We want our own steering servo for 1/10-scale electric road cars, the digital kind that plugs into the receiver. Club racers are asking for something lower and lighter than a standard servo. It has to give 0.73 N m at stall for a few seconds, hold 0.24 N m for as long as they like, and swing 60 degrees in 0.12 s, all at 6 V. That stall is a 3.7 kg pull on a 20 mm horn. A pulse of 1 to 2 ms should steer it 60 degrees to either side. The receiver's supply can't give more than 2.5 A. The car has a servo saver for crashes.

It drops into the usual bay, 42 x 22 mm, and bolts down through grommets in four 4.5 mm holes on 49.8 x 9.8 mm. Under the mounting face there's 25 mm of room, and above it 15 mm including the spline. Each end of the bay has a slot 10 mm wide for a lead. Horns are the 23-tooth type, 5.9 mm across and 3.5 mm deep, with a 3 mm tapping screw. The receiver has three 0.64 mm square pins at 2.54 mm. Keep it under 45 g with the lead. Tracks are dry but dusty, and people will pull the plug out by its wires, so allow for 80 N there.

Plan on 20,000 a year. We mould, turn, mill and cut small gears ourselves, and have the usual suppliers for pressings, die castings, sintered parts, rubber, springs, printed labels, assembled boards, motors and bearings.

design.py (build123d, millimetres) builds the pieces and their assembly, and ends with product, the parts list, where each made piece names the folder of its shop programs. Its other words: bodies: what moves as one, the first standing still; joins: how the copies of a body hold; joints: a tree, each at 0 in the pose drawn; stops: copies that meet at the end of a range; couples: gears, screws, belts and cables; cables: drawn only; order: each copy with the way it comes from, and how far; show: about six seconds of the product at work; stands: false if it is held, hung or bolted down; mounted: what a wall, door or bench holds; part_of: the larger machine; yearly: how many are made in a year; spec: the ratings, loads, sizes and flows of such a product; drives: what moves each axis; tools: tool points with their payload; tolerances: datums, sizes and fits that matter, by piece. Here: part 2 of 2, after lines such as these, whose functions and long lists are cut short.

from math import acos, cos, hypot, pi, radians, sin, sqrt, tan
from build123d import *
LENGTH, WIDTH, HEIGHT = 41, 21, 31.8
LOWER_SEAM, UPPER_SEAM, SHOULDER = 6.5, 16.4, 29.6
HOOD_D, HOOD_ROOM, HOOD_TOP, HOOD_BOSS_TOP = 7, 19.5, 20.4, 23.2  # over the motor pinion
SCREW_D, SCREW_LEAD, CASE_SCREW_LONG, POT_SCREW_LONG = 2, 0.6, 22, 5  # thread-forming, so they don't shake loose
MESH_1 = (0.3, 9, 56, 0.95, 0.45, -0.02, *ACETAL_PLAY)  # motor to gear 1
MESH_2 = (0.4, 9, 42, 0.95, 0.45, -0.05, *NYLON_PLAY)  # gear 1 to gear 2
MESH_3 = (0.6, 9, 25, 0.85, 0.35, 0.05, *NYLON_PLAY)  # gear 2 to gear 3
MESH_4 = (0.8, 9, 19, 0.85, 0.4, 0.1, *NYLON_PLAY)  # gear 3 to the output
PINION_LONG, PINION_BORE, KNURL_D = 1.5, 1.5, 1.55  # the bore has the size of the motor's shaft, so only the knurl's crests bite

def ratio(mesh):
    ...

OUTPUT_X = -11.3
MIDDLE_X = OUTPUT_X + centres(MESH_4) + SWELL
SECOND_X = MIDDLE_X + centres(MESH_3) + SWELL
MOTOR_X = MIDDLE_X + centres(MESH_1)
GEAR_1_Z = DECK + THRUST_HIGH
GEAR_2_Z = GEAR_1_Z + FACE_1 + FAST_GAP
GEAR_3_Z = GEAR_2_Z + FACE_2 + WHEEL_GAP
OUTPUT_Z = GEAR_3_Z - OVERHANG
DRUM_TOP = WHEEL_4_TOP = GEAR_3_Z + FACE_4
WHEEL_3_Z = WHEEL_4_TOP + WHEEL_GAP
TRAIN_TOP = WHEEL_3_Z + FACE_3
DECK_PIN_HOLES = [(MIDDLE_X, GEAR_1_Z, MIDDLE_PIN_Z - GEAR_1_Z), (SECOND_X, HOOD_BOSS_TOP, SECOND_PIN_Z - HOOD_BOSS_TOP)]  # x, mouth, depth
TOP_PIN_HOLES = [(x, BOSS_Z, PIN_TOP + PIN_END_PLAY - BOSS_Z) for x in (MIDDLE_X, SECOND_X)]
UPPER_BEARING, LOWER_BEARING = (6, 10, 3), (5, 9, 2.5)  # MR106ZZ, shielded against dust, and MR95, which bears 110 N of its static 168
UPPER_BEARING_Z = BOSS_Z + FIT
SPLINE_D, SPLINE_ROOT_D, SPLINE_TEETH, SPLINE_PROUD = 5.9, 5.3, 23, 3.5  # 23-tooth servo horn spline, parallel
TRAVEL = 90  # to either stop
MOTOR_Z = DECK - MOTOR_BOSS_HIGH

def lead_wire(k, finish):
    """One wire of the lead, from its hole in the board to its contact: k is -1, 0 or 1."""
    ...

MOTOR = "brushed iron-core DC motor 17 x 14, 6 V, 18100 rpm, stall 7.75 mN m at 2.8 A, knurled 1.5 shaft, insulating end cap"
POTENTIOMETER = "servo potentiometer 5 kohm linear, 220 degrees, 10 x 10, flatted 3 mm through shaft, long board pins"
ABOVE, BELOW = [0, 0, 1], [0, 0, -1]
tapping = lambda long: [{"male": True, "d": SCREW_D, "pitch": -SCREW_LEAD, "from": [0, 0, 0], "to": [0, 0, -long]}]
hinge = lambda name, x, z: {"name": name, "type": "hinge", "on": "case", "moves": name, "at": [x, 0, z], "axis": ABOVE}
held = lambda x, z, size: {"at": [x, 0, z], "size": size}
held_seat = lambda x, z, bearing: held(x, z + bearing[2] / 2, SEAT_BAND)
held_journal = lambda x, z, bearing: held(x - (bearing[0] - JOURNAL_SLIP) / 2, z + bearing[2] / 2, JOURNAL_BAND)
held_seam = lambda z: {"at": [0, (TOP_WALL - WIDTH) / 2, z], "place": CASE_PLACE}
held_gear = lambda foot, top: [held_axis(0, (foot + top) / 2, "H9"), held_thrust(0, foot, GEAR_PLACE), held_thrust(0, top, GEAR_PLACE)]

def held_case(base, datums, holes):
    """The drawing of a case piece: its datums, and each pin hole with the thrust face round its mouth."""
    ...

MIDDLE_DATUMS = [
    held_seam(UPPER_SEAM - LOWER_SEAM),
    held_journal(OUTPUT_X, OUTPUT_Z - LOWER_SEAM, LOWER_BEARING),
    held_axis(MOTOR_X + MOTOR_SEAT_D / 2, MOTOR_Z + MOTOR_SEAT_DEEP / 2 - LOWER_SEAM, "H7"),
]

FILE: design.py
TOP_DATUMS = [held_seam(0), held_seat(OUTPUT_X, UPPER_BEARING_Z - UPPER_SEAM, UPPER_BEARING)]

product = {
    "name": "Digital RC servo, semi-low profile",
    "yearly": 20000,
    "pieces": {
        "Top case": {"folder": "top_case", "material": "PBT-GF30", "finish": "#2b2b2e plastic"},
        "Middle case": {"folder": "middle_case", "material": "PBT-GF30", "finish": "#2b2b2e plastic"},
        "Bottom cover": {"folder": "bottom_cover", "material": "PBT-GF30", "finish": "#2b2b2e plastic"},
        "Label": {"folder": "label", "material": "PET", "finish": "#3f9be6 plastic"},
        "Output gear": {"folder": "output_gear", "material": "PA6-GF30", "finish": "#1c1c1e plastic"},
        "Gear 3": {"folder": "gear_3", "material": "PA6-GF30", "finish": "#1c1c1e plastic"},
        "Gear 2": {"folder": "gear_2", "material": "PA6-GF30", "finish": "#ece8da plastic"},
        "Gear 1": {"folder": "gear_1", "material": "acetal (POM)", "finish": "white plastic"},  # the two fast meshes are unlike pairs: acetal on brass and on nylon
        "Motor pinion": {"folder": "motor_pinion", "material": "brass C360", "finish": "brass"},
        "Lead bush": {"folder": "lead_bush", "material": "rubber NBR", "finish": "black rubber"},
        "Control board": {"folder": "control_board", "material": "FR4", "finish": "green plastic"},
        "Case screw": {"bought": "thread-forming screw for plastics 2 x 22, small pan head, cross recess", "material": "steel", "finish": "zinc steel", "threads": tapping(CASE_SCREW_LONG)},
        "Potentiometer screw": {"bought": "thread-forming screw for plastics 2 x 5, small pan head, cross recess", "material": "steel", "finish": "zinc steel", "threads": tapping(POT_SCREW_LONG)},
        "Middle pin": {"bought": "hardened and ground precision pin 1.48 x 15", "material": "bearing steel 100Cr6", "finish": "steel"},
        "Second pin": {"bought": "hardened and ground precision pin 1.48 x 9", "material": "bearing steel 100Cr6", "finish": "steel"},
        "Upper bearing inner ring": {"bought": "shielded ball bearing MR106ZZ, 6 x 10 x 3", "material": "bearing steel 100Cr6", "finish": "steel", "grams": 0.25},
        "Upper bearing outer ring": {"bought": "shielded ball bearing MR106ZZ, 6 x 10 x 3", "material": "bearing steel 100Cr6", "finish": "steel", "grams": 0.45},
        "Lower bearing inner ring": {"bought": "ball bearing MR95, 5 x 9 x 2.5", "material": "bearing steel 100Cr6", "finish": "steel", "grams": 0.15},
        "Lower bearing outer ring": {"bought": "ball bearing MR95, 5 x 9 x 2.5", "material": "bearing steel 100Cr6", "finish": "steel", "grams": 0.35},
        "Motor stator": {"bought": MOTOR, "material": "steel", "finish": "zinc steel", "grams": 10.5},
        "Motor rotor": {"bought": MOTOR, "material": "steel", "finish": "copper", "grams": 4.8},
        "Potentiometer body": {"bought": POTENTIOMETER, "material": "PBT-GF30", "finish": "black plastic", "grams": 0.9},
        "Potentiometer shaft": {"bought": POTENTIOMETER, "material": "brass", "finish": "brass", "grams": 0.7},
        "Plug housing": {"bought": "servo plug housing, 3 ways at 2.54, keyed", "material": "PA6", "finish": "#2b2b2e plastic", "grams": 0.2},
        "Socket contact": {"bought": "crimp socket contact for 0.64 square pins, gold plated, 3 A", "material": "phosphor bronze", "finish": "gold", "grams": 0.08},
    },
    "bodies": {
        "case": ["Middle case-1"],
        "output": ["Output gear-1", "Upper bearing inner ring-1", "Lower bearing outer ring-1", "Potentiometer shaft-1"],
        "gear 3": ["Gear 3-1"],
        "gear 2": ["Gear 2-1"],
        "gear 1": ["Gear 1-1"],
        "rotor": ["Motor rotor-1", "Motor pinion-1"],
    },
    "joins": [
        ["Motor pinion-1", "Motor rotor-1", "press"],
        ["Motor stator-1", "Middle case-1", "glue"],  # a peg takes the torque
        ["Control board-1", "Motor stator-1", "solder"],
        ["Control board-1", "Potentiometer body-1", "solder"],
        ["Lower bearing outer ring-1", "Output gear-1", "press"],  # both inner rings are slip fits, so no press goes through the balls
        ["Upper bearing outer ring-1", "Top case-1", "press"],
        ["Potentiometer shaft-1", "Output gear-1", "press"],  # on crush ribs
        ["Label-1", "Top case-1", "glue"],
        *[[f"Socket contact-{n}", "Plug housing-1", "snap"] for n in (1, 2, 3)],
    ],
    "joints": [
        {**hinge("output", OUTPUT_X, UPPER_BEARING_Z), "range": [-TRAVEL, TRAVEL]},
        hinge("gear 3", MIDDLE_X, WHEEL_3_Z),
        hinge("gear 2", SECOND_X, DRUM_TOP),
        hinge("gear 1", MIDDLE_X, GEAR_2_Z),
        hinge("rotor", MOTOR_X, MOTOR_Z),
    ],
    "stops": [{"joint": "output", "at": end, "between": ["Output gear-1", "Top case-1"]} for end in (-TRAVEL, TRAVEL)],
    "couples": [
        {"follows": "gear 3", "drive": "output", "ratio": -ratio(MESH_4), "between": ["Gear 3-1", "Output gear-1"]},
        {"follows": "gear 2", "drive": "gear 3", "ratio": -ratio(MESH_3), "between": ["Gear 2-1", "Gear 3-1"]},
        {"follows": "gear 1", "drive": "gear 2", "ratio": -ratio(MESH_2), "between": ["Gear 1-1", "Gear 2-1"]},
        {"follows": "rotor", "drive": "gear 1", "ratio": -ratio(MESH_1), "between": ["Motor pinion-1", "Gear 1-1"]},
    ],
    # Rated is what the motor holds for good: 2.1 mN m at 0.75 A and 1.2 W. Unloaded, 18100 rpm / 170.3 = 638 degrees a second.
    "drives": [{"joint": "output", "by": ["Motor stator-1", "Motor rotor-1"], "rated": 0.24, "peak": 0.73, "speed": 630, "brake": False}],
    "tools": [{"on": "Output gear-1", "at": [OUTPUT_X, 0, HEIGHT + SPLINE_PROUD], "payload_kg": 3.7}],  # no weight on the spline, but the pull that stalls a horn of 20
    # Rails: 6 V from the receiver through the red and black wires to J1, 2.2 A at most, fused at 3 A by F1 and clamped by D1; 3.3 V, 10 mA, from the regulator U2.
    # Motor: the bridge Q1 to Q4 (5 A), through the motor's own tags, which are soldered into the board at M1.
    # One line sets each leg, so no state shorts the rail; with both lines alike the bridge shorts the motor and brakes it.
    # The controller U1 reads the shunt R11, holds stalls and reversals to 2.2 A, and cuts back to the rated current after 3 s of stall, by when the winding is 15 K warmer.
    # Potentiometer: 3.3 V, wiper and ground by its own three legs, which are soldered into the board at RV1; the wiper goes to U1's converter.
    # Command: pulses of 1 to 2 ms on the white wire to U1, for 60 degrees to either side; U1's firmware is not part of this design.
    # There is no holding brake or stop button: pulling the plug stops the drive.
    "cables": [
        lead_wire(1, "black plastic"),
        lead_wire(0, "#e0281c plastic"),
        lead_wire(-1, "white plastic"),
    ],
    "order": [
        {"put": ["Middle case-1"]},
        {"put": ["Middle pin-1", "Second pin-1"], "from": ABOVE, "travel": 15},
        {"group": "motor", "steps": [{"put": ["Motor stator-1", "Motor rotor-1"]}, {"put": ["Motor pinion-1"], "from": ABOVE, "travel": 5}]},
        {"put": ["@motor"], "from": BELOW, "travel": 20},  # on a bead of silicone glue, which cures in the closed case and can be cut for a new motor
        {"put": ["Gear 1-1"], "from": ABOVE, "travel": 15},  # pins and teeth are greased as each gear goes on
        {"put": ["Gear 2-1"], "from": ABOVE, "travel": 15},
        {"group": "output", "steps": [{"put": ["Output gear-1"]}, {"put": ["Lower bearing inner ring-1", "Lower bearing outer ring-1"], "from": BELOW, "travel": 5}]},
        {"put": ["@output"], "from": ABOVE, "travel": 15},  # the lug at mid travel
        {"put": ["Gear 3-1"], "from": ABOVE, "travel": 15},
        {"group": "top", "steps": [{"put": ["Top case-1"]}, {"put": ["Upper bearing inner ring-1", "Upper bearing outer ring-1"], "from": BELOW, "travel": 15}]},
        {"put": ["@top"], "from": ABOVE, "travel": 25},
        # The servo is turned over into a nest that backs the spline's end. The potentiometer, at neutral, is pressed in by its shaft's rear end.
        {"put": ["Potentiometer body-1", "Potentiometer shaft-1"], "from": BELOW, "travel": 25},
        {"put": ["Potentiometer screw-1"], "from": BELOW, "travel": 15},
        # The bush is bonded to the lead and the lead soldered to the board beforehand. The motor's tags and the potentiometer's legs are soldered last, from outside.
        {"put": ["Control board-1", "Lead bush-1"], "from": BELOW, "travel": 10},
        {"put": ["Bottom cover-1"], "from": BELOW, "travel": 10},
        {"put": [f"Case screw-{n}" for n in (1, 2, 3, 4)], "from": BELOW, "travel": 30},
        {"put": ["Label-1"], "from": ABOVE, "travel": 5},
        {"put": ["Plug housing-1"], "from": [1, 0, 0], "travel": 15},
        {"put": [f"Socket contact-{n}" for n in (1, 2, 3)], "from": [-1, 0, 0], "travel": 15},  # each crimped to its wire
    ],
    "show": [
        {"move": {"output": 60}, "seconds": 1},
        {"move": {"output": -60}, "seconds": 1.5},
        {"move": {"output": 45}, "seconds": 1.5},
        {"move": {"output": -30}, "seconds": 1.2},
        {"move": {"output": 0}, "seconds": 0.8},
    ],
    "stands": False,
    "mounted": ["Top case-1"],  # by its two tabs
    "part_of": "radio-controlled car",
    # The fits and faces that set the gears' centres, their end play and the lost motion. The drills are picked, and the moulds' cores tuned, on the first shots.
    "tolerances": {
        "Middle case": held_case(LOWER_SEAM, MIDDLE_DATUMS, DECK_PIN_HOLES),
        "Top case": held_case(UPPER_SEAM, TOP_DATUMS, TOP_PIN_HOLES),
        "Output gear": {"features": [held_seat(0, 0, LOWER_BEARING), held_journal(0, UPPER_BEARING_Z - OUTPUT_Z, UPPER_BEARING)]},
        "Gear 3": {"features": held_gear(0, TRAIN_TOP - GEAR_3_Z)},
        "Gear 2": {"features": held_gear(HOOD_BOSS_TOP - GEAR_2_Z, TRAIN_TOP - GEAR_2_Z)},
        "Gear 1": {"features": held_gear(0, GEAR_3_Z - GEAR_1_Z)},
        "Motor pinion": {"features": [held(0, PINION_LONG / 2, "H9")]},
    },
    "spec": {
        "grams": 39.9,
        "volts": 6,
        "watts": 13,
        "loads": [
            {"joint": "output", "newton_metres": 0.73},
            {"on": "Output gear-1", "newtons": 36, "way": [0, 1, 0], "at": [OUTPUT_X, 0, HEIGHT + SPLINE_PROUD]},  # the steering link's pull
        ],
        "work": [
            {"drive": "rotor", "by": "motor", "out": "output", "travel": 2 * TRAVEL, "newtons": 240, "rated": 2.1},  # for good
            {"drive": "rotor", "by": "motor", "out": "output", "travel": 2 * TRAVEL, "newtons": 730, "rated": 6.06},  # at stall, held to 2.2 A
        ],
    },
}
